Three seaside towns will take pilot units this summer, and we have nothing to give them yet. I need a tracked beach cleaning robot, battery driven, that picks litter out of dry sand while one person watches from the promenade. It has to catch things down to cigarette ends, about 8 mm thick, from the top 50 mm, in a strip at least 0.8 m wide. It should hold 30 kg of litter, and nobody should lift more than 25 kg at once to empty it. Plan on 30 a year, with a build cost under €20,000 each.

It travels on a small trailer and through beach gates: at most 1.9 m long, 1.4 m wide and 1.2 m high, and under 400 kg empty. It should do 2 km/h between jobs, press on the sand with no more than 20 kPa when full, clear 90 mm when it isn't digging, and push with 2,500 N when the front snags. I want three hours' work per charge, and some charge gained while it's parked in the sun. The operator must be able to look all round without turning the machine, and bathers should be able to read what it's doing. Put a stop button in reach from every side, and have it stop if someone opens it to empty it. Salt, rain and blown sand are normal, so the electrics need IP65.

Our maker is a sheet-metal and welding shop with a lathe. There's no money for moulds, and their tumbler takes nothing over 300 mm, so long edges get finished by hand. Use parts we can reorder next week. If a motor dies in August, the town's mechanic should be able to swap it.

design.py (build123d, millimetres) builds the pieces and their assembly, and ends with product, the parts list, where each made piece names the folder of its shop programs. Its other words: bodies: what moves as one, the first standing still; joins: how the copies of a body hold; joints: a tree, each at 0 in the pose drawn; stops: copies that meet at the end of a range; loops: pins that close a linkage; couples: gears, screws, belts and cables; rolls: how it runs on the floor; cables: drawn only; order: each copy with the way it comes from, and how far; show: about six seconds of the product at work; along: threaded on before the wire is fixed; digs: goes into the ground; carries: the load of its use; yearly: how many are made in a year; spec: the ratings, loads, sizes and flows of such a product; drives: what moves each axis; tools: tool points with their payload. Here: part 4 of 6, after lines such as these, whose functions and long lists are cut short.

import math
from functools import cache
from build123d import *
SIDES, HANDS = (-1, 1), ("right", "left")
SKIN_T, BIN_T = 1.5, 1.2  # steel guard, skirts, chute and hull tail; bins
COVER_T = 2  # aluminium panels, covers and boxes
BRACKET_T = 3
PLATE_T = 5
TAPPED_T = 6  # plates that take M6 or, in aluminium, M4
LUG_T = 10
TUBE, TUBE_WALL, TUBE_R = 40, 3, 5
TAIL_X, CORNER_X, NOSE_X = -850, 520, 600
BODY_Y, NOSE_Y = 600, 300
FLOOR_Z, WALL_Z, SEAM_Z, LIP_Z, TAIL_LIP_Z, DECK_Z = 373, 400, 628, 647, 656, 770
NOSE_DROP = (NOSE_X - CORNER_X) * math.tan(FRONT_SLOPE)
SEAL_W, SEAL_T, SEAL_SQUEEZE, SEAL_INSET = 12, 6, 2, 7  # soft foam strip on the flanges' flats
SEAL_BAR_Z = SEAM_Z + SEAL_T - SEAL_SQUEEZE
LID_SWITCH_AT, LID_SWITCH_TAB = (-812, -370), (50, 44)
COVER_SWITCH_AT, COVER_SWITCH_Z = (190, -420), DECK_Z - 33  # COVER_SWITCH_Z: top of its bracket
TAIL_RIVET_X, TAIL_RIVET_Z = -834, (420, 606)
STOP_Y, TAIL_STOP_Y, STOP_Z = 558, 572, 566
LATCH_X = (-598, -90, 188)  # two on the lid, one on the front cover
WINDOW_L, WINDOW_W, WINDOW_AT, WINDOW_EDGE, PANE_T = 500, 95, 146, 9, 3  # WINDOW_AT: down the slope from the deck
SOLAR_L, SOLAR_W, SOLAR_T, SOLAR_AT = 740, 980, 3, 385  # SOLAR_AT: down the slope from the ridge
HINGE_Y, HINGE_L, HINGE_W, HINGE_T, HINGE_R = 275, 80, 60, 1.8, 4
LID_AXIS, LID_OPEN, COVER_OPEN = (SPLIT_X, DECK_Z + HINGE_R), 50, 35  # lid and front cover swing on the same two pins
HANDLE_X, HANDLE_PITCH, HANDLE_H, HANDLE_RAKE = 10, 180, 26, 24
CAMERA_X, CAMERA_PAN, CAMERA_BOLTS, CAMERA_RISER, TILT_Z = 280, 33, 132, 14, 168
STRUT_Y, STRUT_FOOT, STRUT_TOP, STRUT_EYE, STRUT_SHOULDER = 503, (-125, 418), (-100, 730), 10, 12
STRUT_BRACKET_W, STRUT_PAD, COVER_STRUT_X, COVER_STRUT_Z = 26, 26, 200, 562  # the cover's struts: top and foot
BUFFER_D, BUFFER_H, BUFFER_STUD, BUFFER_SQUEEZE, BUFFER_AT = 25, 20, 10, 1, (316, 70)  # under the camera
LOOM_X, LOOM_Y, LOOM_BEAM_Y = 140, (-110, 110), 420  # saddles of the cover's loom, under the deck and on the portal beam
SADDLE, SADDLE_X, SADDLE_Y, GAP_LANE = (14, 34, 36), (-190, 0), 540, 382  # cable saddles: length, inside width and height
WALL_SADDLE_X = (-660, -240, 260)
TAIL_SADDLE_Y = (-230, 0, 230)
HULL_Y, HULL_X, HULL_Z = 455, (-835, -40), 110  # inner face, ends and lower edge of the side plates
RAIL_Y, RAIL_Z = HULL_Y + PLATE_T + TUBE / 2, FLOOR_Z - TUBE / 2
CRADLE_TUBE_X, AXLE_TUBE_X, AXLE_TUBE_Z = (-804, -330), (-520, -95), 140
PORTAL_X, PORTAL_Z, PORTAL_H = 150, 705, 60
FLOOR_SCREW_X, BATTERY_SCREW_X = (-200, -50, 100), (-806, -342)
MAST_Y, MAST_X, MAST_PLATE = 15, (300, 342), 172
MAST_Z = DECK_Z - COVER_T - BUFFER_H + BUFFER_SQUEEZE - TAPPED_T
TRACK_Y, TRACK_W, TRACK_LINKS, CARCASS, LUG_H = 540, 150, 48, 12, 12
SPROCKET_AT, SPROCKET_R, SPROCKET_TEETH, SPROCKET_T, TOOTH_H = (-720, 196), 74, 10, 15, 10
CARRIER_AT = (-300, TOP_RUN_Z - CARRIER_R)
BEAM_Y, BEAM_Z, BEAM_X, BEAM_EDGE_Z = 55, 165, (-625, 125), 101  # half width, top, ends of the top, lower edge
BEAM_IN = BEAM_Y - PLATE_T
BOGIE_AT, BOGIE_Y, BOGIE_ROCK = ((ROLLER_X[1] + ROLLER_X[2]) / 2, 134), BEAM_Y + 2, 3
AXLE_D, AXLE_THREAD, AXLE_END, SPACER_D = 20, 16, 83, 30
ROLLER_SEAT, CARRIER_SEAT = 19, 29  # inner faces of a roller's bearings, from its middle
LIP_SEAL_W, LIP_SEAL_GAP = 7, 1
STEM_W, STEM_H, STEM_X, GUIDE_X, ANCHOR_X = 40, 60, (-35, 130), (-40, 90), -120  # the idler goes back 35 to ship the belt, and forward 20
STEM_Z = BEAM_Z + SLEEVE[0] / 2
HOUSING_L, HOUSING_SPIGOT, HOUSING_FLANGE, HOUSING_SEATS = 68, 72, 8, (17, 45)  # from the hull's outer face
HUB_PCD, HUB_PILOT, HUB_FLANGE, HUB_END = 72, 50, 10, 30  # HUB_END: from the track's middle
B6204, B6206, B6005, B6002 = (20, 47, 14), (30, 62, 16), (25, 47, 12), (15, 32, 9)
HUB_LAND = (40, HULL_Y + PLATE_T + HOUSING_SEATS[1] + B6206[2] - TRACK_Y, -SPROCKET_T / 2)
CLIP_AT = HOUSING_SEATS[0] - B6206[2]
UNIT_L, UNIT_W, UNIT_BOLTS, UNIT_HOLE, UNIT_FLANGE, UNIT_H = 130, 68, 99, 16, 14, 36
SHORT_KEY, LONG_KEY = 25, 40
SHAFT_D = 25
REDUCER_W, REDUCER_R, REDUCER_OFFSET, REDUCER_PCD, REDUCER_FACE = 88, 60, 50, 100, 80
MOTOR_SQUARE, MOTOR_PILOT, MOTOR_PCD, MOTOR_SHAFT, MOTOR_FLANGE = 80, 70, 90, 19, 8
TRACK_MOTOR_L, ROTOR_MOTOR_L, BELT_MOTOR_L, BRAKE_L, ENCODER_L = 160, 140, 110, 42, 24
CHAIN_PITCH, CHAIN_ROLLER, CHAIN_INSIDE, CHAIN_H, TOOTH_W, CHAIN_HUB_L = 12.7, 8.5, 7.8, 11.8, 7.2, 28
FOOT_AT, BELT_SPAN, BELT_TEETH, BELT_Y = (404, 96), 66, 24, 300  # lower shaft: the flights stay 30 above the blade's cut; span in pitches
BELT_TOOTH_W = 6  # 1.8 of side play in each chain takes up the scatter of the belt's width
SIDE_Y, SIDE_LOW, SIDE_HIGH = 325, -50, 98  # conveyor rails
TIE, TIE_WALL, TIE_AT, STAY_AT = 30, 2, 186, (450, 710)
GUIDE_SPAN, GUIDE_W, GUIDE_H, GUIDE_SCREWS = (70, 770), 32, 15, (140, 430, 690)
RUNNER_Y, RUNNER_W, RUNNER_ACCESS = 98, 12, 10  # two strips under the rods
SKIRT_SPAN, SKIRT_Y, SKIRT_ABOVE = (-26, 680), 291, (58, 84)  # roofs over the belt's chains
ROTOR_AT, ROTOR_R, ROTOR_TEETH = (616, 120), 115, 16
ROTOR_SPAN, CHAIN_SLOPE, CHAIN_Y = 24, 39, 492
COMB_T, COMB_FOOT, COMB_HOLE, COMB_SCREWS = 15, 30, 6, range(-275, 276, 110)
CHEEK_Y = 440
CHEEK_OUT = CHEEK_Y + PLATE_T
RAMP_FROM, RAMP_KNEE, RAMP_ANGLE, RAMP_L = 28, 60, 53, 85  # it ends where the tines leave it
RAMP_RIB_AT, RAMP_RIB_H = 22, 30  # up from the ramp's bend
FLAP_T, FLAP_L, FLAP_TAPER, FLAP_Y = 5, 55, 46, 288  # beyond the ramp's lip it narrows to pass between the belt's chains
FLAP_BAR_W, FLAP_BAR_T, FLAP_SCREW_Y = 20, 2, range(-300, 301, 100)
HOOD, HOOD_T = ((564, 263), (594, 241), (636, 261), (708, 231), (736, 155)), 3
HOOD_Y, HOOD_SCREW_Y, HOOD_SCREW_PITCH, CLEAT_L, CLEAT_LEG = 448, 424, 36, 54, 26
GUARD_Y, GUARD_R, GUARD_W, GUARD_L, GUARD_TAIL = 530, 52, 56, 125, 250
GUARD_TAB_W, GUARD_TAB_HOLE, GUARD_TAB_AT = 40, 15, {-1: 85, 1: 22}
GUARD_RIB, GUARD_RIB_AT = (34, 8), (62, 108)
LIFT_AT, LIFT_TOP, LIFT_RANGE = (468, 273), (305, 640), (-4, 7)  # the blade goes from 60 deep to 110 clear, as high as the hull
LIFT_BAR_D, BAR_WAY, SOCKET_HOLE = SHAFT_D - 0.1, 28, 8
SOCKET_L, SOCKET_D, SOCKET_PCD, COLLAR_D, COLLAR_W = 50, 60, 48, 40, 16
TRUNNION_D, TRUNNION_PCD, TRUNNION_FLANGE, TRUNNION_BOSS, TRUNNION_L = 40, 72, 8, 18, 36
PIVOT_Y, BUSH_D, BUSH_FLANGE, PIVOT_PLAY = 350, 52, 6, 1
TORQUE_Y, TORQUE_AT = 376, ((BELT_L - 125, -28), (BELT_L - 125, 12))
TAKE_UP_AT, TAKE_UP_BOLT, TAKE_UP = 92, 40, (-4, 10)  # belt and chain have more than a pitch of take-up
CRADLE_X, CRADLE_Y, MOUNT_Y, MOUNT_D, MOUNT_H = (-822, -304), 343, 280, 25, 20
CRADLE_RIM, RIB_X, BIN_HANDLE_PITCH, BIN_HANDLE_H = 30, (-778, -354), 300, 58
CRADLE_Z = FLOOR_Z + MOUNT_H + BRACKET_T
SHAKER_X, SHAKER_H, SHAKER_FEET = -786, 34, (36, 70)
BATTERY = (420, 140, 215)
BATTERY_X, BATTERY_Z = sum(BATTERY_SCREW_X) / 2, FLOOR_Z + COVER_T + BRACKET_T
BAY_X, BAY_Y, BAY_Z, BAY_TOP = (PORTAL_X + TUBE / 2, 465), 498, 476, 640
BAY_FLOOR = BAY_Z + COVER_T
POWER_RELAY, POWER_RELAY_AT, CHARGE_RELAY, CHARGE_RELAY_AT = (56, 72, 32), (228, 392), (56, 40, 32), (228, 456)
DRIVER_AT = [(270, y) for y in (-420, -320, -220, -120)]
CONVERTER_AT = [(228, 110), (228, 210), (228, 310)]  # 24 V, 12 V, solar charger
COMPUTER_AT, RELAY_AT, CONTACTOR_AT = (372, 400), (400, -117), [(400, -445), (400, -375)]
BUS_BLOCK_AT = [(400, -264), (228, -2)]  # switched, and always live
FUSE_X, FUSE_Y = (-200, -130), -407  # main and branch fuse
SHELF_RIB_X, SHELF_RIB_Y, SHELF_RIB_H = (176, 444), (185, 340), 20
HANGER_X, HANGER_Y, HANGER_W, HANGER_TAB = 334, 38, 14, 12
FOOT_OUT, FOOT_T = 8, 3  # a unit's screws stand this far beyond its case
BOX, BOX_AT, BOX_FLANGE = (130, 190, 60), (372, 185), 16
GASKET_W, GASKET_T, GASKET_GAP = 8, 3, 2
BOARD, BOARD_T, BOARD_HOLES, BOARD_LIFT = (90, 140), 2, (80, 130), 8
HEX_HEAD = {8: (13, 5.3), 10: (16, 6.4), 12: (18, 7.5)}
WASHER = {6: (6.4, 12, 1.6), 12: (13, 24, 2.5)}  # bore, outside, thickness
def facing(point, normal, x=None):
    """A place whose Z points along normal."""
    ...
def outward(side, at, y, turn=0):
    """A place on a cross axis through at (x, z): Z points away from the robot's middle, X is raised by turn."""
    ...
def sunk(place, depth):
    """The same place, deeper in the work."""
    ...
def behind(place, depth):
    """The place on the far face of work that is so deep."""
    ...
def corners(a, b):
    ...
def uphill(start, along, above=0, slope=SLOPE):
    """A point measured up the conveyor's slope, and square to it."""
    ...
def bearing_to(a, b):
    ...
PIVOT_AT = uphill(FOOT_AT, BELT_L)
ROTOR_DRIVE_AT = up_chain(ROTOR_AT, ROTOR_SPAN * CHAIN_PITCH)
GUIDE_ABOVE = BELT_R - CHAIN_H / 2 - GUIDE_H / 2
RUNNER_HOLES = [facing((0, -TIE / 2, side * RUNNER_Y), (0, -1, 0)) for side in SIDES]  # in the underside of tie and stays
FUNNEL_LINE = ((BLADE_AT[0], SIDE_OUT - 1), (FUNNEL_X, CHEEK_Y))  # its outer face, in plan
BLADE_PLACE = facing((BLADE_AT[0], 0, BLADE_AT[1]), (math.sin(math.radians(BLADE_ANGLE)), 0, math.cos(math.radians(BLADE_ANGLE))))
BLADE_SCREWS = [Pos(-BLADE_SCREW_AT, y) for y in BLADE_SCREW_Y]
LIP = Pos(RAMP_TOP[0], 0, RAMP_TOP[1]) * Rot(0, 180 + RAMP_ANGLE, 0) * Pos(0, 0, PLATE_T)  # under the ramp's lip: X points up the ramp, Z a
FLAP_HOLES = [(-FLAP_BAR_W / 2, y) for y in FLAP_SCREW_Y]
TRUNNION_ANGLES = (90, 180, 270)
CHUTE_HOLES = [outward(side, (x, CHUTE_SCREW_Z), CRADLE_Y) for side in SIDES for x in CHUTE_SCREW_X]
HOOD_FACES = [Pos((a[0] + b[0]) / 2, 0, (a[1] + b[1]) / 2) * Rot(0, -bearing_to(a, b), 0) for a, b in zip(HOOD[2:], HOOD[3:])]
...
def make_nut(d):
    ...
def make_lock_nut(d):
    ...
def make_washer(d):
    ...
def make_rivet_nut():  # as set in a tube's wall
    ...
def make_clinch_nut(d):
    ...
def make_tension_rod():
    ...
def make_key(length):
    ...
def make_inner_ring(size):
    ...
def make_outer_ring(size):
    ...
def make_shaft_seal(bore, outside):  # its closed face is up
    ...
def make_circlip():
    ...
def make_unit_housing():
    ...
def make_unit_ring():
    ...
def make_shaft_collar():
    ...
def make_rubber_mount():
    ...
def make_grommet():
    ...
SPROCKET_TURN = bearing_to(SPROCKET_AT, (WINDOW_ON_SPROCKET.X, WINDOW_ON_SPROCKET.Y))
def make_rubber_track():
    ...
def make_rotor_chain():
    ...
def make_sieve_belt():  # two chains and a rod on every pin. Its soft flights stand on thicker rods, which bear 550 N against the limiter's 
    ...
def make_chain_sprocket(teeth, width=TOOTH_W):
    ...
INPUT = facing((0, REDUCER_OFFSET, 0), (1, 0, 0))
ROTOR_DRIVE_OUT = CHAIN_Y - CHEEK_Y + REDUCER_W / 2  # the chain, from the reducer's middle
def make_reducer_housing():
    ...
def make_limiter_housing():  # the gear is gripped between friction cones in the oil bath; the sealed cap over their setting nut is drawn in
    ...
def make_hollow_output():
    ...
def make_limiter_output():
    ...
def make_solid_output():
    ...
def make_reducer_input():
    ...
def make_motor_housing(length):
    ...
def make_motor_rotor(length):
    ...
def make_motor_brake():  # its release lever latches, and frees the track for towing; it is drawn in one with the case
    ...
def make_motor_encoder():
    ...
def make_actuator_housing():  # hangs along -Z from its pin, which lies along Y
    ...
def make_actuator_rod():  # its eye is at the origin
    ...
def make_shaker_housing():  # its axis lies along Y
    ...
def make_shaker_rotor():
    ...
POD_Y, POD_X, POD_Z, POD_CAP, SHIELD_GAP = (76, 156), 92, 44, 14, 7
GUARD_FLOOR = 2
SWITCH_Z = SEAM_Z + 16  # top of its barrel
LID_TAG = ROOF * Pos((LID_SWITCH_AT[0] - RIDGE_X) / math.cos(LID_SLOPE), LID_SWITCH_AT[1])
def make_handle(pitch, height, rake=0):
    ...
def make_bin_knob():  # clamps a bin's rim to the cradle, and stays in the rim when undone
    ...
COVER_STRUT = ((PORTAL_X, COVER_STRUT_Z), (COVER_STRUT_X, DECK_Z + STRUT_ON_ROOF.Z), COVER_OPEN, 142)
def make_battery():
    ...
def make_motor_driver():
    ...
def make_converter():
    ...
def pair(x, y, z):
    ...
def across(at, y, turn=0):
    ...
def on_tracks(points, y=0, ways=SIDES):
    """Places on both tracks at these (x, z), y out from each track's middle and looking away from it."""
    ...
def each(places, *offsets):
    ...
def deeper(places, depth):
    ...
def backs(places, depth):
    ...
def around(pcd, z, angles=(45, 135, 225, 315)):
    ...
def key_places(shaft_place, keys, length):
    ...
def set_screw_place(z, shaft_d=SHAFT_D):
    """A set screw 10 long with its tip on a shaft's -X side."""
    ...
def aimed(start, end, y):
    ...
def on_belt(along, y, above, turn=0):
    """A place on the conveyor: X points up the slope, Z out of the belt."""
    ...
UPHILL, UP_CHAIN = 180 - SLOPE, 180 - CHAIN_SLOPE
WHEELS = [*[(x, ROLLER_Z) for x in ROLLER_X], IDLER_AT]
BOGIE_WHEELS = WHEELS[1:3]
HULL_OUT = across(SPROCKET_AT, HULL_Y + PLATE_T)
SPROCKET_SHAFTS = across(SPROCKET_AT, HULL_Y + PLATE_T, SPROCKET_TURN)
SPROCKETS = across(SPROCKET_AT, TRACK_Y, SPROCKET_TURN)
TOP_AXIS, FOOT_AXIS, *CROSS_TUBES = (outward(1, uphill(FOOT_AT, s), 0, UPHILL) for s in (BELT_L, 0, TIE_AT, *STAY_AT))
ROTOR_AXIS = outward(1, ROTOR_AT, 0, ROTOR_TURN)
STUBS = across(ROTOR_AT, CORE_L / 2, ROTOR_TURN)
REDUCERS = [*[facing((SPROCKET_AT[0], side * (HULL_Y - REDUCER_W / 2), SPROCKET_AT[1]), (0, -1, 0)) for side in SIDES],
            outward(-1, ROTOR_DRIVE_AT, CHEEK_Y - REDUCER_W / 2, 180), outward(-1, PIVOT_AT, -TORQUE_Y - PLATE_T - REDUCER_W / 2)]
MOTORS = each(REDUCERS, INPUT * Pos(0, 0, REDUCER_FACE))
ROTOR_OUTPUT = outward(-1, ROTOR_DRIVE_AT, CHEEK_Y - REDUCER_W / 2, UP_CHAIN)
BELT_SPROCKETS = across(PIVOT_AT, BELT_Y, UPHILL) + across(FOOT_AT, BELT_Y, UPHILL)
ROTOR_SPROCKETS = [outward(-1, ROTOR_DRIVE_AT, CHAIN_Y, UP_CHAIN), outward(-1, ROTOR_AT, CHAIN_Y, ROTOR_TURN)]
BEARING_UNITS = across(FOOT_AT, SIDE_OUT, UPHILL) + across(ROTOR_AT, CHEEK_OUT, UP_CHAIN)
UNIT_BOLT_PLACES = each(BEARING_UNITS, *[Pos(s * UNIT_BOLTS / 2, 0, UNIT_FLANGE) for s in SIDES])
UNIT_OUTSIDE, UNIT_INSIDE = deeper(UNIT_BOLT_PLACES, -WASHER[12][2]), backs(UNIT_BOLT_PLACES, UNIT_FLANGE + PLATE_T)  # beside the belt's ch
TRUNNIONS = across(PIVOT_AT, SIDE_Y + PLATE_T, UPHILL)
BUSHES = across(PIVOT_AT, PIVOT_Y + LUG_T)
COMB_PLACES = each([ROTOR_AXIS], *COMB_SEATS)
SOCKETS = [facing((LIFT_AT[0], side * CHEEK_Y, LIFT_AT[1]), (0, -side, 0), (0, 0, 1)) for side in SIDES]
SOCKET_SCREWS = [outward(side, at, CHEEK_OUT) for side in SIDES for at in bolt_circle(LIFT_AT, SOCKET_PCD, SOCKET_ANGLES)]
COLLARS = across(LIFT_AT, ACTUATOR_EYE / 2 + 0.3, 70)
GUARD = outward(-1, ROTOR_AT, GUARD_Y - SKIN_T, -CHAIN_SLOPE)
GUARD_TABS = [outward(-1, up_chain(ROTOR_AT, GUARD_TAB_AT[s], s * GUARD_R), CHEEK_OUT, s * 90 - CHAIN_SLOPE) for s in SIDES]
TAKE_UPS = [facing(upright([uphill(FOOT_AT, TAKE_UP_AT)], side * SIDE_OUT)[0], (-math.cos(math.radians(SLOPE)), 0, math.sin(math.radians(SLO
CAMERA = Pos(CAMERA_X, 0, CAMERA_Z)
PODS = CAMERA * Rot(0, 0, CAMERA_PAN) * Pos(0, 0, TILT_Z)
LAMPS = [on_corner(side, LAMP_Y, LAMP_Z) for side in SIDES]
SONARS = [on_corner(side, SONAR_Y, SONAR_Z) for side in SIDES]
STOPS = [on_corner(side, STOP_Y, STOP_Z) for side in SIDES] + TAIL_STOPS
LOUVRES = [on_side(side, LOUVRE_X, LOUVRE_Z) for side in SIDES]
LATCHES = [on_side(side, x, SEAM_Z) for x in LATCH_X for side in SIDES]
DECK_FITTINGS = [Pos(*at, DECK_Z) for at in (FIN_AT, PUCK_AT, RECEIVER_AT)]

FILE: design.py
BATTERIES = pair(BATTERY_X, RAIL_Y, BATTERY_Z)
MOUNTS = [p for x in CRADLE_TUBE_X for p in pair(x, MOUNT_Y, FLOOR_Z)]
SHAKER = Pos(SHAKER_X, 0, CRADLE_Z)
CONTROL_BOX = Pos(*BOX_AT, BAY_FLOOR)
BOX_TOP = BOX[2] + TAPPED_T
BOX_SCREW_PLACES = each([CONTROL_BOX], *[Pos(*p, BOX_TOP) for p in BOX_SCREWS])
BOX_FOOT_PLACES = each([CONTROL_BOX], *[Pos(*p) for p in BOX_FEET])
LID_SWITCH = Pos(*LID_SWITCH_AT, SEAM_Z)
COVER_SWITCH = Pos(*COVER_SWITCH_AT, COVER_SWITCH_Z)
RAILS = [facing((sum(RAIL_X) / 2, side * RAIL_Y, RAIL_Z), (1, 0, 0), (0, 0, 1)) for side in SIDES]
CRADLE_TUBES = [outward(1, (x, RAIL_Z), 0, 90) for x in CRADLE_TUBE_X]
POSTS_AT = pair(PORTAL_X, RAIL_Y, POST_Z)
SEAL_MIDDLE, SEAL_BAR_MIDDLE = SEAL_INSET + SEAL_W / 2, COVER_T + SEAL_BAR_W / 2  # from a wall's outer face
BUTTON_NAMES = ("Start button", "Reset button", "Light button")
STRUT_BRACKET_Y, COVER_STRUT_Y = STRUT_Y + STRUT_FACE, RAIL_Y + TUBE / 2 + LUG_T + STRUT_FACE
# The faces that look at the struts' eyes: the lid's feet and brackets, the cover's brackets and pads
STRUT_SEATS = (across(STRUT_FOOT, STRUT_Y - STRUT_FACE) + backs(across(STRUT_TOP, STRUT_BRACKET_Y), 0)
               + backs(across(COVER_STRUT[1], COVER_STRUT_Y + STRUT_FACE), 0) + across(COVER_STRUT[0], COVER_STRUT_Y - STRUT_FACE))
PORTAL_BEAM = outward(1, (PORTAL_X, PORTAL_Z - PORTAL_H / 2), 0)
CAMERA_NUTS = backs([Pos(CAMERA_X + x, y, DECK_Z) for x, y in CAMERA_HOLES], COVER_T)

AT = {
    **dict.fromkeys(("Side panel right", "Side panel left", "Nose panel", "Tail panel", "Front cover", "Rear lid", "Bulkhead", "Shelf beam", "Ramp", "Hood", "Cradle", "Chute", "Splash plate"), [Location()]),
    # Frame
    "Hull side": pair(0, HULL_Y + PLATE_T / 2, 0),
    "Hull tail": [Pos(CRADLE_TUBE_X[0] - TUBE / 2, 0, FLOOR_Z)],
    "Frame rail": RAILS,
    "Cradle tube": CRADLE_TUBES,
    "Axle tube": [outward(1, (x, AXLE_TUBE_Z), 0) for x in AXLE_TUBE_X],
    "Portal post": POSTS_AT,

    "Rivet nut": each(RAILS, *RAIL_NUTS) + each(CRADLE_TUBES, *CRADLE_NUTS) + each(POSTS_AT, *POST_NUTS) + each([PORTAL_BEAM], *BEAM_NUTS),
    "Portal beam": [PORTAL_BEAM],
    "Portal brace": pair(0, HULL_Y + PLATE_T / 2, 0),
    "Rail brace": pair(0, HULL_Y + PLATE_T / 2, 0),
    "Tow eye": pair(0, HULL_Y - LUG_T / 2, 0),
    "Fuse shelf": [Pos(0, 0, FLOOR_Z)],
    "Mast gusset": pair(0, MAST_Y + PLATE_T / 2, 0),
    "Mast plate": [Pos(0, 0, MAST_Z)],
    "Cover switch bracket": [COVER_SWITCH],
    "Strut pad": across(COVER_STRUT[0], RAIL_Y + TUBE / 2),
    "Pivot plate": pair(0, PIVOT_Y + LUG_T / 2, 0),
    # Tracks
    "Track beam": pair(0, TRACK_Y, 0),
    "Beam mount": [outward(side, (x, AXLE_TUBE_Z), HULL_Y + PLATE_T) for side in SIDES for x in AXLE_TUBE_X],
    "Beam bolt": [behind(outward(side, at, HULL_Y), 0) for side in SIDES for at in MOUNT_HOLES],
    "Carrier bracket": pair(CARRIER_AT[0], TRACK_Y, BEAM_Z),
    "Carrier roller": on_tracks([CARRIER_AT], ways=[1]),
    "Carrier axle": on_tracks([CARRIER_AT], ways=[1]),
    "Carrier seal": on_tracks([CARRIER_AT], CARRIER_SEAT + B6002[2] + LIP_SEAL_GAP),
    **dict.fromkeys(("Carrier bearing inner", "Carrier bearing outer"), on_tracks([CARRIER_AT], CARRIER_SEAT)),
    "Carrier screw": on_tracks([CARRIER_AT], BEAM_Y),
    "Idler guide": [facing((sum(GUIDE_X) / 2, side * TRACK_Y, STEM_Z), (1, 0, 0), (0, 0, 1)) for side in SIDES],
    "Tension anchor": [facing((ANCHOR_X - LUG_T, side * TRACK_Y, BEAM_Z), (1, 0, 0)) for side in SIDES],
    "Idler stem": [facing((sum(STEM_X) / 2, side * TRACK_Y, STEM_Z), (1, 0, 0), (0, 0, 1)) for side in SIDES],
    "Stem cap": [facing((STEM_X[0], side * TRACK_Y, STEM_Z), (-1, 0, 0)) for side in SIDES],
    "Idler fork": pair(0, TRACK_Y, 0),
    "Tension rod": [facing((STEM_X[0] + 2, side * TRACK_Y, STEM_Z), (1, 0, 0)) for side in SIDES],
    "Tension nut": [facing((x, side * TRACK_Y, STEM_Z), (way, 0, 0)) for side in SIDES for x, way in ((STEM_X[0] - SPROCKET_T, -1), (ANCHOR_X, 1), (ANCHOR_X - LUG_T, -1))],
    "Roller": on_tracks(WHEELS, ways=[1]),
    "Roller axle": on_tracks(WHEELS, ways=[1]),
    **dict.fromkeys(("Roller bearing inner", "Roller bearing outer"), on_tracks(WHEELS, ROLLER_SEAT)),
    "Sand shield": on_tracks(WHEELS, ROLLER_SEAT + B6204[2]),
    "Roller seal": on_tracks(WHEELS, ROLLER_SEAT + B6204[2] + LIP_SEAL_GAP),
    "Axle nut": [facing((at[0], side * TRACK_Y + way * (BOGIE_Y + PLATE_T if at in BOGIE_WHEELS else BEAM_Y), at[1]), (0, way, 0)) for side in SIDES for at in WHEELS for way in SIDES],
    "Bogie spacer": on_tracks(BOGIE_WHEELS, BEAM_IN),
    "Bogie plate": [Pos(BOGIE_AT[0], side * TRACK_Y + way * (BOGIE_Y + PLATE_T / 2), BOGIE_AT[1]) for side in SIDES for way in SIDES],
    "Bogie pin": on_tracks([BOGIE_AT], ways=[1]),
    "Bogie bush": on_tracks([BOGIE_AT], BEAM_Y),
    "Bogie screw": on_tracks([BOGIE_AT], BOGIE_Y + PLATE_T),
    "Sprocket housing": HULL_OUT,
    "Housing screw": each(HULL_OUT, *around(REDUCER_PCD, HOUSING_FLANGE)),
    **dict.fromkeys(("Sprocket bearing inner", "Sprocket bearing outer"), each(HULL_OUT, Pos(0, 0, HOUSING_SEATS[0] - B6206[2]), Pos(0, 0, HOUSING_SEATS[1]))),
    "Shaft seal": deeper(HULL_OUT, LIP_SEAL_W - HOUSING_L),
    "Sprocket shaft": SPROCKET_SHAFTS,
    "Shaft circlip": deeper(SPROCKET_SHAFTS, -CLIP_AT),
    "Sprocket hub": SPROCKETS,
    "Track sprocket": SPROCKETS,
    "Sprocket screw": each(SPROCKETS, *[Pos(*p, SPROCKET_T / 2 + HUB_FLANGE) for p in HUB_HOLES]),
    "End washer": deeper(SPROCKETS, -HUB_END),
    "End bolt": deeper(SPROCKETS, -HUB_END - PLATE_T),
    "Rubber track": [facing((0, side * TRACK_Y, 0), (0, -1, 0)) for side in SIDES],
    # Drives
    "Track reducer": REDUCERS[:2],
    "Rotor reducer": REDUCERS[2:3],
    "Belt reducer": REDUCERS[3:],
    "Track reducer output": across(SPROCKET_AT, HULL_Y - REDUCER_W / 2, SPROCKET_TURN),
    "Rotor reducer output": [ROTOR_OUTPUT],
    "Belt reducer output": [behind(TOP_AXIS, -TORQUE_Y - PLATE_T - REDUCER_W / 2)],
    "Track reducer input": each(REDUCERS[:2], INPUT),
    "Rotor reducer input": each(REDUCERS[2:3], INPUT),
    "Belt reducer input": each(REDUCERS[3:], INPUT),
    **dict.fromkeys(("Track motor", "Track motor rotor"), MOTORS[:2]),
    "Rotor motor": each(MOTORS[2:3], Rot(0, 0, 180)),
    "Rotor motor rotor": MOTORS[2:3],
    **dict.fromkeys(("Belt motor", "Belt motor rotor"), MOTORS[3:]),
    "Track brake": deeper(MOTORS[:2], -TRACK_MOTOR_L),
    "Track encoder": deeper(MOTORS[:2], -TRACK_MOTOR_L - BRAKE_L),
    "Motor screw": each(MOTORS, *around(MOTOR_PCD, MOTOR_FLANGE)),
    "Reducer screw": each([outward(-1, ROTOR_DRIVE_AT, CHEEK_OUT), outward(-1, PIVOT_AT, -TORQUE_Y)], *around(REDUCER_PCD, 0)),
    "Long key": [p for place in SPROCKET_SHAFTS for p in key_places(place, SPROCKET_KEYS, LONG_KEY)] + key_places(TOP_AXIS, TOP_SHAFT[1], LONG_KEY),
    "Short key": [p for place, keys in (*[(p, SPROCKET_KEYS) for p in SPROCKET_SHAFTS], (TOP_AXIS, TOP_SHAFT[1]), (FOOT_AXIS, FOOT_SHAFT[1]), (STUBS[0], STUB_KEYS),
                                        (ROTOR_OUTPUT, [(SHAFT_D, ROTOR_DRIVE_OUT + HUB_MIDDLE, SHORT_KEY)])) for p in key_places(place, keys, SHORT_KEY)],
    # Head
    "Conveyor rail": pair(0, SIDE_Y + PLATE_T / 2, 0),
    "Cheek right": [Pos(0, -CHEEK_Y - PLATE_T / 2, 0)],
    "Cheek left": [Pos(0, CHEEK_Y + PLATE_T / 2, 0)],
    **{f"Funnel {hand}": [Pos(FUNNEL_LINE[0][0], side * FUNNEL_LINE[0][1]) * Rot(0, 0, side * bearing_to(*FUNNEL_LINE))] for side, hand in zip(SIDES, HANDS)},
    "Head tie": CROSS_TUBES[:1],
    "Rail stay": CROSS_TUBES[1:],
    "Blade": [BLADE_PLACE],
    "Blade screw": each([BLADE_PLACE], *BLADE_SCREWS),
    "Ramp rib": [LIP * Pos(RAMP_RIB_AT - RAMP_L, 0)],
    "Ramp flap": [LIP],
    "Flap bar": [sunk(LIP, -FLAP_T)],
    "Flap screw": [LIP * Pos(*p, FLAP_T + FLAP_BAR_T) for p in FLAP_HOLES],
    "Chain guide": across(uphill(FOOT_AT, sum(GUIDE_SPAN) / 2, GUIDE_ABOVE), SIDE_Y, UPHILL),
    "Guide screw": [outward(side, uphill(FOOT_AT, s, GUIDE_ABOVE), SIDE_Y + PLATE_T) for side in SIDES for s in GUIDE_SCREWS],
    "Belt runner": [on_belt(sum(GUIDE_SPAN) / 2, side * RUNNER_Y, TIE / 2) for side in SIDES],
    "Runner screw": each(CROSS_TUBES, *[sunk(hole, TIE - TIE_WALL) for hole in RUNNER_HOLES]),
    "Chain skirt": [on_belt(sum(SKIRT_SPAN) / 2, side * SIDE_Y, 0, -90 * side) for side in SIDES],
    "Skirt nose": [nose_plane(side).location for side in SIDES],
    **dict.fromkeys(("Trunnion", "Top bearing inner", "Top bearing outer"), TRUNNIONS),
    "Trunnion screw": each(TRUNNIONS, *around(TRUNNION_PCD, TRUNNION_FLANGE, TRUNNION_ANGLES)),
    "Pivot bush": BUSHES,
    "Bush plate": deeper(BUSHES, -BUSH_FLANGE),
    "Bush screw": each(BUSHES, *around(TRUNNION_PCD, BUSH_FLANGE + BRACKET_T, TRUNNION_ANGLES)),
    "Top shaft": [TOP_AXIS],
    "Foot shaft": [FOOT_AXIS],
    "Rotor shaft": [ROTOR_AXIS],
    "Drive stub": STUBS[:1],
    "Idle stub": STUBS[1:],
    "Shaft spacer": deeper(BELT_SPROCKETS[:2], TOOTH_W / 2 - CHAIN_HUB_L),
    "Belt sprocket": BELT_SPROCKETS,
    "Rotor sprocket": ROTOR_SPROCKETS,
    "Set screw": each(BELT_SPROCKETS + ROTOR_SPROCKETS, set_screw_place(CHAIN_HUB_L / 2))
    + each(SOCKETS, Rot(0, 0, 180) * set_screw_place(SOCKET_SET, LIFT_BAR_D)) + each(COLLARS, Rot(0, 0, 180) * set_screw_place(COLLAR_W / 2, LIFT_BAR_D)),
    "Sieve belt": [FOOT_AXIS],
    "Rotor chain": [outward(-1, ROTOR_AT, CHAIN_Y, UP_CHAIN)],
    **dict.fromkeys(("Bearing unit", "Bearing unit ring"), BEARING_UNITS),
    "Unit washer": UNIT_BOLT_PLACES,
    "Unit bolt": UNIT_INSIDE[:4] + UNIT_OUTSIDE[4:],
    "Unit nut": UNIT_OUTSIDE[:4] + UNIT_INSIDE[4:],
    "Take-up lug": TAKE_UPS,
    "Take-up bolt": backs(each(TAKE_UPS, Pos(0, 10)), TAKE_UP_AT - UNIT_L / 2 - HEX_HEAD[8][1]),
    "Take-up nut": backs(each(TAKE_UPS, Pos(0, 10)), 0),
    "Torque post": [outward(1, uphill(FOOT_AT, *p), SIDE_Y + PLATE_T) for p in TORQUE_AT],
    "Torque plate": [Pos(0, TORQUE_Y + PLATE_T / 2, 0)],
    "Torque screw": [outward(1, uphill(FOOT_AT, *p), TORQUE_Y + PLATE_T) for p in TORQUE_AT],
    "Comb bar": deeper(COMB_PLACES, -COMB_T),
    "Tine comb": COMB_PLACES,
    "Comb screw": each(COMB_PLACES, *[Pos(0, y, COMB_T + BRACKET_T) for y in COMB_SCREWS]),
    "Hood cleat": [face * Rot(0, 0, 90 + 90 * side) * Pos(0, CLEAT_LEG / 2 - CHEEK_Y, -HOOD_T) for side in SIDES for face in HOOD_FACES],
    "Cleat screw": [outward(side, at, CHEEK_OUT) for side in SIDES for at in CLEAT_HOLES],
    "Hood screw": HOOD_SCREWS,
    "Edge strip": [outward(-1, HOOD[-1], 0, bearing_to(*HOOD[-2:]))],
    **dict.fromkeys(("Guard face", "Guard band"), [GUARD]),
    "Guard tab": GUARD_TABS,
    "Guard rib": each([GUARD], *[Pos(-x, GUARD_R + GUARD_RIB[1] / 2, -GUARD_W) for x in GUARD_RIB_AT]),
    "Guard screw": each(GUARD_TABS, Pos(GUARD_TAB_HOLE, 0, BRACKET_T)),
    "Lift bar": [outward(1, LIFT_AT, 0)],
    "Bar socket": SOCKETS,
    "Socket washer": SOCKET_SCREWS,
    "Socket screw": deeper(SOCKET_SCREWS, -WASHER[6][2]),
    "Shaft collar": COLLARS,
    "Actuator": [Pos(LIFT_TOP[0], 0, LIFT_TOP[1]) * Rot(0, 90 - bearing_to(LIFT_AT, LIFT_TOP), 0)],
    "Actuator rod": [aimed(LIFT_AT, LIFT_TOP, 0)],
    "Actuator pin": [outward(-1, LIFT_TOP, MAST_Y + PLATE_T)],
    "Pin nut": [outward(1, LIFT_TOP, MAST_Y + PLATE_T)],
    # Bin
    "Rubber mount": MOUNTS,
    "Cradle rib": [Pos(sum(RIB_X) / 2, 0, CRADLE_Z - BRACKET_T - CRADLE_RIM)],
    "Cradle nut": deeper(MOUNTS, -MOUNT_H - BRACKET_T),
    "Shaker": [SHAKER],
    "Shaker rotor": [SHAKER * facing((0, 0, SHAKER_H), (0, 1, 0))],
    "Shaker nut": each([SHAKER], *[Pos(*p, PLATE_T) for p in SHAKER_HOLES]),
    "Shaker screw": backs(each([SHAKER], *[Pos(*p) for p in SHAKER_HOLES]), BRACKET_T),
    "Bin": BIN_MOUTHS,
    "Bin handle": deeper(BIN_MOUTHS, -BIN_T),
    "Bin screw": backs(each(BIN_MOUTHS, *BIN_HANDLE_SCREWS), 0),
    "Bin knob": deeper(each(BIN_MOUTHS, *BIN_KNOBS), -BIN_T),
    "Knob clinch nut": backs(each(BIN_MOUTHS, *BIN_KNOBS), BRACKET_T),
    "Chute screw": CHUTE_HOLES,
    "Chute nut": backs(CHUTE_HOLES, BRACKET_T + SKIN_T),
    # Electrics
    **dict.fromkeys(("Battery tray", "Battery", "Battery strap"), BATTERIES),
    "Battery pad": each(BATTERIES, Pos(0, 0, BATTERY[2] - SEAL_SQUEEZE), *[facing((s * (BATTERY[0] / 2 - SEAL_SQUEEZE), 0, BATTERY[2] / 2), (s, 0, 0), (0, 0, 1)) for s in SIDES]),
    "Battery screw": each(BATTERIES, *[Pos(s * STRAP_FOOT, 0, BRACKET_T) for s in SIDES]),
    "Bulkhead screw": BAY_SCREWS,
    "Grommet": GROMMETS,
    "Bay clinch nut": backs(UNIT_SCREWS + BOX_FOOT_PLACES, COVER_T),
    "Bay screw": deeper(UNIT_SCREWS, -FOOT_T),
    "Sealing screw": deeper(BOX_FOOT_PLACES, -COVER_T),
    "Shelf clinch nut": backs(SHELF_SCREWS, COVER_T + BRACKET_T),
    "Shelf screw": SHELF_SCREWS[2:],
    "Shelf rib": [p for y in SHELF_RIB_Y for p in pair(sum(SHELF_RIB_X) / 2, y, BAY_Z - SHELF_RIB_H)],
    "Shelf hanger": pair(0, HANGER_Y, 0),
    "Hanger screw": deeper(SHELF_SCREWS[:2] + pair(HANGER_X, HANGER_Y, MAST_Z + TAPPED_T), -BRACKET_T),
    "Motor driver": [Pos(*at, BAY_FLOOR) for at in DRIVER_AT],
    **{name: [Pos(*at, BAY_FLOOR)] for name, at in zip(("Converter 24 V", "Converter 12 V", "Solar charger", "Computer", "Safety relay"), (*CONVERTER_AT, COMPUTER_AT, RELAY_AT))},
    "Contactor": [Pos(*at, BAY_FLOOR) for at in CONTACTOR_AT],
    "Bus block": [Pos(*at, BAY_FLOOR) for at in BUS_BLOCK_AT],
    "Power relay": [Pos(*POWER_RELAY_AT, BAY_FLOOR)],
    "Charge relay": [Pos(*CHARGE_RELAY_AT, BAY_FLOOR)],
    **{name: [Pos(x, FUSE_Y, FLOOR_Z) * Rot(0, 0, -90)] for name, x in zip(("Main fuse", "Branch fuse"), FUSE_X)},
    "Fuse screw": [Pos(*at, FLOOR_Z + FOOT_T) for at in FUSE_HOLES],
    "Control box": [CONTROL_BOX],
    "Standoff": each([CONTROL_BOX], *[Pos(*p) for p in corners(*BOARD_HOLES)]),
    "Controller board": [sunk(CONTROL_BOX, -BOARD_LIFT)],
    "Board screw": each([CONTROL_BOX], *[Pos(*p, BOARD_LIFT + BOARD_T) for p in corners(*BOARD_HOLES)]),
    "Box rim": [sunk(CONTROL_BOX, -BOX[2])],
    "Box gasket": [sunk(CONTROL_BOX, -BOX_TOP)],
    "Box spacer": BOX_SCREW_PLACES,
    "Box lid": [sunk(CONTROL_BOX, -BOX_TOP - GASKET_GAP)],
    "Box screw": deeper(BOX_SCREW_PLACES, -GASKET_GAP - BRACKET_T),
    "Cable gland": each([CONTROL_BOX], *BOX_GLANDS),
    "Gland nut": backs(each([CONTROL_BOX], *BOX_GLANDS), COVER_T),
    # Body
    "Floor screw": [p for x in FLOOR_SCREW_X for p in pair(x, RAIL_Y, FLOOR_Z + COVER_T + BRACKET_T * (x in FLOOR_SCREW_X[:2]))],
    # On the side floors, on the side walls, on the cross tube, on the left battery's tray, and on the tail wall
    "Cable saddle": [p for x in SADDLE_X for p in pair(x, SADDLE_Y, FLOOR_Z + COVER_T)] + backs([on_side(side, x, STOP_Z) for x in WALL_SADDLE_X for side in SIDES], COVER_T)
    + pair(CRADLE_TUBE_X[1], GAP_LANE, FLOOR_Z) + [facing((BATTERY_X, RAIL_Y - BATTERY[1] / 2 - 2 * BRACKET_T - 0.5, FLOOR_Z + 24), (0, -1, 0))]
    + backs([on_tail(y, STOP_Z) for y in TAIL_SADDLE_Y], COVER_T),
    "Lid switch": [Pos(*LID_SWITCH_AT, SWITCH_Z)],
    "Lid magnet": [behind(LID_TAG, COVER_T)],
    "Cover switch": [sunk(COVER_SWITCH, SEAM_Z - SWITCH_Z)],
    "Cover magnet": [behind(Pos(*COVER_SWITCH_AT, DECK_Z), COVER_T)],
    "Switch nut": [behind(LID_SWITCH, COVER_T), LID_SWITCH, behind(COVER_SWITCH, BRACKET_T), COVER_SWITCH],
    "Tail rivet": [on_side(side, TAIL_RIVET_X, z) for side in SIDES for z in TAIL_RIVET_Z],
    "Side seal": pair(sum(SIDE_SEAL_X) / 2, BODY_Y - SEAL_MIDDLE, SEAM_Z),
    "Tail seal": [Pos(TAIL_X + SEAL_MIDDLE, 0, SEAM_Z) * Rot(0, 0, 90)],
    "Nose seal": [Pos(NOSE_X - SEAL_MIDDLE, 0, SEAM_Z - NOSE_DROP) * Rot(0, 0, 90)],
    "Lid side bar": pair(sum(LID_BAR_X) / 2, BODY_Y - SEAL_BAR_MIDDLE, SEAL_BAR_Z),
    "Lid tail bar": [Pos(TAIL_X + SEAL_BAR_MIDDLE, 0, SEAL_BAR_Z) * Rot(0, 0, 90)],
    "Cover side bar": pair(sum(COVER_BAR_X) / 2, BODY_Y - SEAL_BAR_MIDDLE, SEAL_BAR_Z),
    "Cover nose bar": [Pos(NOSE_X - SEAL_BAR_MIDDLE, 0, SEAL_BAR_Z - NOSE_DROP) * Rot(0, 0, 90)],
    "Louvre": LOUVRES,
    "Louvre screw": deeper(each(LOUVRES, *LOUVRE_SCREWS), -3),
    "Louvre nut": backs(each(LOUVRES, *LOUVRE_SCREWS), COVER_T),
    **dict.fromkeys(("Headlight", "Headlight halo"), LAMPS),
    "Headlight lens": deeper(LAMPS, -2),
    "Headlight nut": backs(LAMPS, COVER_T),
    "Range sensor": SONARS,
    "Sensor nut": backs(SONARS + INLETS, COVER_T),
    "Stop guard": STOPS,
    "Stop button": deeper(STOPS, -GUARD_FLOOR),
    "Pilot lamp": BUTTONS[:1],
    **{name: [place] for name, place in zip(BUTTON_NAMES, BUTTONS[1:])},
    **{f"{name} cap": [sunk(place, -1)] for name, place in zip(BUTTON_NAMES, BUTTONS[1:])},
    "Button nut": backs(STOPS + BUTTONS, COVER_T),
    "Service switch": INLETS[:1],
    "Charge socket": INLETS[1:],
    **dict.fromkeys(("Latch base", "Latch lever", "Latch keeper"), LATCHES),
    "Latch rivet": deeper([p for side in SIDES for p in latch_rivets(side, LATCH_X)], -SKIN_T),
    "Keeper rivet": deeper([p for x in LATCH_X for side in SIDES for p in keeper_rivets(side, [x])], -SKIN_T),
    "Window": deeper(SIGNS, COVER_T),
    "LED sign": deeper(SIGNS, COVER_T + PANE_T),
    "Window screw": each(SIGNS, *WINDOW_SCREWS),
    "Fin antenna": DECK_FITTINGS[:1],
    "Puck antenna": DECK_FITTINGS[1:2],
    "Receiver": DECK_FITTINGS[2:],
    "Antenna nut": backs(DECK_FITTINGS, COVER_T),
    "Camera plate": [Pos(CAMERA_X, 0, DECK_Z)],
    "Cable bush": [Pos(CAMERA_X, 0, DECK_Z + PLATE_T)],
    "Camera riser": [Pos(CAMERA_X + x, y, DECK_Z + PLATE_T) for x, y in CAMERA_HOLES],
    "Camera screw": each([CAMERA], *[Pos(*p, 8) for p in CAMERA_HOLES]),
    "Camera washer": CAMERA_NUTS,
    "Camera nut": deeper(CAMERA_NUTS, -WASHER[6][2]),
    "Cover buffer": pair(*BUFFER_AT, MAST_Z + TAPPED_T),
    "Loom saddle": [*[facing((LOOM_X, y, DECK_Z - COVER_T), (0, 0, -1), (0, 1, 0)) for y in LOOM_Y], facing((BAY_X[0], LOOM_BEAM_Y, PORTAL_Z - PORTAL_H / 2), (1, 0, 0))],
    "Camera foot": [CAMERA],
    "Camera body": [CAMERA * Rot(0, 0, CAMERA_PAN)],
    "Camera pods": [PODS],
    "Camera glass": each([PODS], *[facing((POD_X - 4, side * (sum(POD_Y) / 2 - 2), -4), (1, 0, 0)) for side in SIDES]),
    "Solar panel": [SOLAR],
    "Solar rivet": deeper(each([SOLAR], *SOLAR_RIVETS), -SOLAR_T),
    "Handle": [Pos(HANDLE_X, 0, DECK_Z)],
    "Handle screw": backs(HANDLE_SCREWS, COVER_T),
    **dict.fromkeys(("Hinge post", "Fixed leaf", "Moving leaf"), HINGES),
    "Hinge pin": across(LID_AXIS, HINGE_Y),
    "Post screw": deeper(each(HINGES, *HINGE_POST_HOLES), -BRACKET_T),
    "Hinge rivet": deeper(hinge_holes(1) + hinge_holes(-1), -HINGE_T),

    "Strut bracket": [ROOF * Pos(STRUT_ON_ROOF.X, side * (STRUT_BRACKET_Y + STRUT_BRACKET_W / 2), -COVER_T) * Rot(0, 0, 90 - 90 * side) for side in SIDES]
    + [Pos(COVER_STRUT_X, side * (COVER_STRUT_Y + STRUT_FACE + BRACKET_T - STRUT_BRACKET_W / 2), DECK_Z - COVER_T) * Rot(0, 0, 90 + 90 * side) for side in SIDES],
    "Strut tube": [aimed(STRUT_TOP, STRUT_FOOT, side * STRUT_Y) for side in SIDES],
    "Strut rod": [aimed(STRUT_FOOT, STRUT_TOP, side * STRUT_Y) for side in SIDES],
    "Cover strut tube": [aimed(COVER_STRUT[1], COVER_STRUT[0], side * COVER_STRUT_Y) for side in SIDES],
    "Cover strut rod": [aimed(*COVER_STRUT[:2], side * COVER_STRUT_Y) for side in SIDES],
    "Strut foot": [Pos(STRUT_FOOT[0], side * RAIL_Y, FLOOR_Z + COVER_T) * Rot(0, 0, 90 - 90 * side) for side in SIDES],
    "Strut washer": STRUT_SEATS,
    "Strut pin": deeper(STRUT_SEATS, -WASHER[6][2] - STRUT_SHOULDER),
    "Strut nut": backs(STRUT_SEATS[:6], BRACKET_T),
}

if __name__ == "__main__":
    assembly = Compound(children=[
        *[place * make_hull_side() for place in AT["Hull side"]],  # Hull side
        *[place * make_hull_tail() for place in AT["Hull tail"]],  # Hull tail
        *[place * make_frame_rail() for place in AT["Frame rail"]],  # Frame rail
        *[place * make_cradle_tube() for place in AT["Cradle tube"]],  # Cradle tube
        *[place * make_axle_tube() for place in AT["Axle tube"]],  # Axle tube
        *[place * make_portal_post() for place in AT["Portal post"]],  # Portal post
        *[place * make_portal_beam() for place in AT["Portal beam"]],  # Portal beam
        *[place * make_portal_brace() for place in AT["Portal brace"]],  # Portal brace
        *[place * make_rail_brace() for place in AT["Rail brace"]],  # Rail brace
        *[place * make_tow_eye() for place in AT["Tow eye"]],  # Tow eye
        *[place * make_fuse_shelf() for place in AT["Fuse shelf"]],  # Fuse shelf
        *[place * make_mast_gusset() for place in AT["Mast gusset"]],  # Mast gusset
        *[place * make_mast_plate() for place in AT["Mast plate"]],  # Mast plate
        *[place * make_cover_switch_bracket() for place in AT["Cover switch bracket"]],  # Cover switch bracket
        *[place * make_strut_pad() for place in AT["Strut pad"]],  # Strut pad
        *[place * make_pivot_plate() for place in AT["Pivot plate"]],  # Pivot plate
        *[place * make_rivet_nut() for place in AT["Rivet nut"]],  # Rivet nut
        *[place * make_track_beam() for place in AT["Track beam"]],  # Track beam
        *[place * make_beam_mount() for place in AT["Beam mount"]],  # Beam mount
        *[place * make_hex_bolt(12, 25) for place in AT["Beam bolt"]],  # Beam bolt
        *[place * make_carrier_bracket() for place in AT["Carrier bracket"]],  # Carrier bracket
        *[place * make_carrier_roller() for place in AT["Carrier roller"]],  # Carrier roller
        *[place * make_carrier_axle() for place in AT["Carrier axle"]],  # Carrier axle
        *[place * make_inner_ring(B6002) for place in AT["Carrier bearing inner"]],  # Carrier bearing inner
        *[place * make_outer_ring(B6002) for place in AT["Carrier bearing outer"]],  # Carrier bearing outer
        *[place * make_shaft_seal(*B6002[:2]) for place in AT["Carrier seal"]],  # Carrier seal
        *[place * make_button_screw(8, 16) for place in AT["Carrier screw"]],  # Carrier screw
        *[place * make_idler_guide() for place in AT["Idler guide"]],  # Idler guide
        *[place * make_tension_anchor() for place in AT["Tension anchor"]],  # Tension anchor
        *[place * make_idler_stem() for place in AT["Idler stem"]],  # Idler stem
        *[place * make_stem_cap() for place in AT["Stem cap"]],  # Stem cap
        *[place * make_idler_fork() for place in AT["Idler fork"]],  # Idler fork
        *[place * make_tension_rod() for place in AT["Tension rod"]],  # Tension rod
        *[place * make_nut(16) for place in AT["Tension nut"]],  # Tension nut
        *[place * make_roller() for place in AT["Roller"]],  # Roller
        *[place * make_roller_axle() for place in AT["Roller axle"]],  # Roller axle
        *[place * make_inner_ring(B6204) for place in AT["Roller bearing inner"]],  # Roller bearing inner
        *[place * make_outer_ring(B6204) for place in AT["Roller bearing outer"]],  # Roller bearing outer
        *[place * make_sand_shield() for place in AT["Sand shield"]],  # Sand shield
        *[place * make_shaft_seal(SPACER_D, B6204[1]) for place in AT["Roller seal"]],  # Roller seal
        *[place * make_lock_nut(16) for place in AT["Axle nut"]],  # Axle nut
        *[place * make_bogie_spacer() for place in AT["Bogie spacer"]],  # Bogie spacer
        *[place * make_bogie_plate() for place in AT["Bogie plate"]],  # Bogie plate
        *[place * make_bogie_pin() for place in AT["Bogie pin"]],  # Bogie pin
        *[place * make_bogie_bush() for place in AT["Bogie bush"]],  # Bogie bush
        *[place * make_button_screw(10, 20) for place in AT["Bogie screw"]],  # Bogie screw
        *[place * make_sprocket_housing() for place in AT["Sprocket housing"]],  # Sprocket housing
        *[place * make_cap_screw(8, 25) for place in AT["Housing screw"]],  # Housing screw
        *[place * make_inner_ring(B6206) for place in AT["Sprocket bearing inner"]],  # Sprocket bearing inner
        *[place * make_outer_ring(B6206) for place in AT["Sprocket bearing outer"]],  # Sprocket bearing outer
        *[place * make_shaft_seal(HUB_LAND[0], B6206[1]) for place in AT["Shaft seal"]],  # Shaft seal
        *[place * make_sprocket_shaft() for place in AT["Sprocket shaft"]],  # Sprocket shaft
        *[place * make_circlip() for place in AT["Shaft circlip"]],  # Shaft circlip
        *[place * make_sprocket_hub() for place in AT["Sprocket hub"]],  # Sprocket hub
        *[place * make_track_sprocket() for place in AT["Track sprocket"]],  # Track sprocket
        *[place * make_cap_screw(8, 22) for place in AT["Sprocket screw"]],  # Sprocket screw
        *[place * make_end_washer() for place in AT["End washer"]],  # End washer
        *[place * make_hex_bolt(12, 25) for place in AT["End bolt"]],  # End bolt
        *[place * make_rubber_track() for place in AT["Rubber track"]],  # Rubber track
        *[place * make_reducer_housing() for place in AT["Track reducer"]],  # Track reducer
        *[place * make_hollow_output() for place in AT["Track reducer output"]],  # Track reducer output
        *[place * make_reducer_input() for place in AT["Track reducer input"]],  # Track reducer input
        *[place * make_motor_housing(TRACK_MOTOR_L) for place in AT["Track motor"]],  # Track motor
        *[place * make_motor_rotor(TRACK_MOTOR_L) for place in AT["Track motor rotor"]],  # Track motor rotor
        *[place * make_limiter_housing() for place in AT["Rotor reducer"]],  # Rotor reducer
        *[place * make_solid_output() for place in AT["Rotor reducer output"]],  # Rotor reducer output
        *[place * make_reducer_input() for place in AT["Rotor reducer input"]],  # Rotor reducer input
        *[place * make_motor_housing(ROTOR_MOTOR_L) for place in AT["Rotor motor"]],  # Rotor motor
        *[place * make_motor_rotor(ROTOR_MOTOR_L) for place in AT["Rotor motor rotor"]],  # Rotor motor rotor
        *[place * make_limiter_housing() for place in AT["Belt reducer"]],  # Belt reducer
        *[place * make_limiter_output() for place in AT["Belt reducer output"]],  # Belt reducer output
        *[place * make_reducer_input() for place in AT["Belt reducer input"]],  # Belt reducer input
        *[place * make_motor_housing(BELT_MOTOR_L) for place in AT["Belt motor"]],  # Belt motor
        *[place * make_motor_rotor(BELT_MOTOR_L) for place in AT["Belt motor rotor"]],  # Belt motor rotor
        *[place * make_motor_brake() for place in AT["Track brake"]],  # Track brake
        *[place * make_motor_encoder() for place in AT["Track encoder"]],  # Track encoder
        *[place * make_cap_screw(6, 18) for place in AT["Motor screw"]],  # Motor screw
        *[place * make_button_screw(8, 16) for place in AT["Reducer screw"]],  # Reducer screw
        *[place * make_key(LONG_KEY) for place in AT["Long key"]],  # Long key
        *[place * make_key(SHORT_KEY) for place in AT["Short key"]],  # Short key
        *[place * make_conveyor_rail() for place in AT["Conveyor rail"]],  # Conveyor rail
        *[place * make_cheek_right() for place in AT["Cheek right"]],  # Cheek right
        *[place * make_cheek_left() for place in AT["Cheek left"]],  # Cheek left
        *[place * make_head_tie() for place in AT["Head tie"]],  # Head tie
        *[place * make_rail_stay() for place in AT["Rail stay"]],  # Rail stay
        *[place * make_ramp() for place in AT["Ramp"]],  # Ramp
        *[place * make_ramp_rib() for place in AT["Ramp rib"]],  # Ramp rib
        *[place * make_funnel_right() for place in AT["Funnel right"]],  # Funnel right
        *[place * make_funnel_left() for place in AT["Funnel left"]],  # Funnel left
        *[place * make_blade() for place in AT["Blade"]],  # Blade
        *[place * make_countersunk_screw(5, 10) for place in AT["Blade screw"]],  # Blade screw
        *[place * make_ramp_flap() for place in AT["Ramp flap"]],  # Ramp flap
        *[place * make_flap_bar() for place in AT["Flap bar"]],  # Flap bar
        *[place * make_button_screw(5, 12) for place in AT["Flap screw"]],  # Flap screw
        *[place * make_chain_guide() for place in AT["Chain guide"]],  # Chain guide
        *[place * make_button_screw(6, 20) for place in AT["Guide screw"]],  # Guide screw
        *[place * make_belt_runner() for place in AT["Belt runner"]],  # Belt runner
        *[place * make_cap_screw(5, 16) for place in AT["Runner screw"]],  # Runner screw
        *[place * make_chain_skirt() for place in AT["Chain skirt"]],  # Chain skirt
        *[place * make_skirt_nose() for place in AT["Skirt nose"]],  # Skirt nose
        *[place * make_trunnion() for place in AT["Trunnion"]],  # Trunnion
        *[place * make_cap_screw(5, 14) for place in AT["Trunnion screw"]],  # Trunnion screw
        *[place * make_inner_ring(B6005) for place in AT["Top bearing inner"]],  # Top bearing inner
        *[place * make_outer_ring(B6005) for place in AT["Top bearing outer"]],  # Top bearing outer
        *[place * make_pivot_bush() for place in AT["Pivot bush"]],  # Pivot bush
        *[place * make_bush_plate() for place in AT["Bush plate"]],  # Bush plate
        *[place * make_button_screw(6, 20) for place in AT["Bush screw"]],  # Bush screw
        *[place * make_top_shaft() for place in AT["Top shaft"]],  # Top shaft
        *[place * make_foot_shaft() for place in AT["Foot shaft"]],  # Foot shaft
        *[place * make_rotor_shaft() for place in AT["Rotor shaft"]],  # Rotor shaft
        *[place * make_drive_stub() for place in AT["Drive stub"]],  # Drive stub
        *[place * make_idle_stub() for place in AT["Idle stub"]],  # Idle stub
        *[place * make_shaft_spacer() for place in AT["Shaft spacer"]],  # Shaft spacer
        *[place * make_chain_sprocket(BELT_TEETH, BELT_TOOTH_W) for place in AT["Belt sprocket"]],  # Belt sprocket
        *[place * make_chain_sprocket(ROTOR_TEETH) for place in AT["Rotor sprocket"]],  # Rotor sprocket
        *[place * make_set_screw(6, 10) for place in AT["Set screw"]],  # Set screw
        *[place * make_sieve_belt() for place in AT["Sieve belt"]],  # Sieve belt
        *[place * make_rotor_chain() for place in AT["Rotor chain"]],  # Rotor chain
        *[place * make_unit_housing() for place in AT["Bearing unit"]],  # Bearing unit
        *[place * make_unit_ring() for place in AT["Bearing unit ring"]],  # Bearing unit ring
        *[place * make_washer(12) for place in AT["Unit washer"]],  # Unit washer
        *[place * make_hex_bolt(12, 40) for place in AT["Unit bolt"]],  # Unit bolt
        *[place * make_lock_nut(12) for place in AT["Unit nut"]],  # Unit nut
        *[place * make_take_up_lug() for place in AT["Take-up lug"]],  # Take-up lug
        *[place * make_hex_bolt(8, TAKE_UP_BOLT) for place in AT["Take-up bolt"]],  # Take-up bolt
        *[place * make_nut(8) for place in AT["Take-up nut"]],  # Take-up nut
        *[place * make_torque_post() for place in AT["Torque post"]],  # Torque post
        *[place * make_torque_plate() for place in AT["Torque plate"]],  # Torque plate
        *[place * make_cap_screw(8, 16) for place in AT["Torque screw"]],  # Torque screw
        *[place * make_comb_bar() for place in AT["Comb bar"]],  # Comb bar
        *[place * make_tine_comb() for place in AT["Tine comb"]],  # Tine comb
        *[place * make_button_screw(5, 25) for place in AT["Comb screw"]],  # Comb screw
        *[place * make_hood() for place in AT["Hood"]],  # Hood
        *[place * make_hood_cleat() for place in AT["Hood cleat"]],  # Hood cleat
        *[place * make_button_screw(5, 10) for place in AT["Cleat screw"]],  # Cleat screw
        *[place * make_button_screw(5, 10) for place in AT["Hood screw"]],  # Hood screw
        *[place * make_edge_strip() for place in AT["Edge strip"]],  # Edge strip
        *[place * make_guard_face() for place in AT["Guard face"]],  # Guard face
        *[place * make_guard_band() for place in AT["Guard band"]],  # Guard band
        *[place * make_guard_tab() for place in AT["Guard tab"]],  # Guard tab
        *[place * make_guard_rib() for place in AT["Guard rib"]],  # Guard rib
        *[place * make_cap_screw(5, 8) for place in AT["Guard screw"]],  # Guard screw
        *[place * make_lift_bar() for place in AT["Lift bar"]],  # Lift bar
        *[place * make_bar_socket() for place in AT["Bar socket"]],  # Bar socket
        *[place * make_washer(6) for place in AT["Socket washer"]],  # Socket washer
        *[place * make_cap_screw(6, 16) for place in AT["Socket screw"]],  # Socket screw
        *[place * make_shaft_collar() for place in AT["Shaft collar"]],  # Shaft collar
        *[place * make_actuator_housing() for place in AT["Actuator"]],  # Actuator
        *[place * make_actuator_rod() for place in AT["Actuator rod"]],  # Actuator rod
        *[place * make_shoulder_screw(10, 2 * (MAST_Y + PLATE_T), 8) for place in AT["Actuator pin"]],  # Actuator pin
        *[place * make_lock_nut(8) for place in AT["Pin nut"]],  # Pin nut
        *[place * make_rubber_mount() for place in AT["Rubber mount"]],  # Rubber mount
        *[place * make_cradle() for place in AT["Cradle"]],  # Cradle
        *[place * make_cradle_rib() for place in AT["Cradle rib"]],  # Cradle rib
        *[place * make_lock_nut(6) for place in AT["Cradle nut"]],  # Cradle nut
        *[place * make_shaker_housing() for place in AT["Shaker"]],  # Shaker
        *[place * make_shaker_rotor() for place in AT["Shaker rotor"]],  # Shaker rotor
        *[place * make_button_screw(5, 16) for place in AT["Shaker screw"]],  # Shaker screw
        *[place * make_lock_nut(5) for place in AT["Shaker nut"]],  # Shaker nut
        *[place * make_bin() for place in AT["Bin"]],  # Bin
        *[place * make_handle(BIN_HANDLE_PITCH, BIN_HANDLE_H) for place in AT["Bin handle"]],  # Bin handle
        *[place * make_button_screw(5, 10) for place in AT["Bin screw"]],  # Bin screw
        *[place * make_bin_knob() for place in AT["Bin knob"]],  # Bin knob
        *[place * make_clinch_nut(6) for place in AT["Knob clinch nut"]],  # Knob clinch nut
        *[place * make_chute() for place in AT["Chute"]],  # Chute
        *[place * make_button_screw(5, 12) for place in AT["Chute screw"]],  # Chute screw
        *[place * make_lock_nut(5) for place in AT["Chute nut"]],  # Chute nut
        *[place * make_battery_tray() for place in AT["Battery tray"]],  # Battery tray
        *[place * make_battery() for place in AT["Battery"]],  # Battery
        *[place * make_battery_strap() for place in AT["Battery strap"]],  # Battery strap
        *[place * make_battery_pad() for place in AT["Battery pad"]],  # Battery pad
        *[place * make_cap_screw(6, 20) for place in AT["Battery screw"]],  # Battery screw
        *[place * make_bulkhead() for place in AT["Bulkhead"]],  # Bulkhead
        *[place * make_button_screw(6, 16) for place in AT["Bulkhead screw"]],  # Bulkhead screw
        *[place * make_grommet() for place in AT["Grommet"]],  # Grommet
        *[place * make_clinch_nut(5) for place in AT["Bay clinch nut"]],  # Bay clinch nut
        *[place * make_cap_screw(5, 8) for place in AT["Bay screw"]],  # Bay screw
        *[place * make_shelf_beam() for place in AT["Shelf beam"]],  # Shelf beam
        *[place * make_clinch_nut(5) for place in AT["Shelf clinch nut"]],  # Shelf clinch nut
        *[place * make_cap_screw(5, 8) for place in AT["Shelf screw"]],  # Shelf screw
        *[place * make_shelf_rib() for place in AT["Shelf rib"]],  # Shelf rib
        *[place * make_shelf_hanger() for place in AT["Shelf hanger"]],  # Shelf hanger
        *[place * make_cap_screw(5, 12) for place in AT["Hanger screw"]],  # Hanger screw
        *[place * make_motor_driver() for place in AT["Motor driver"]],  # Motor driver
        *[place * make_converter() for place in AT["Converter 24 V"]],  # Converter 24 V
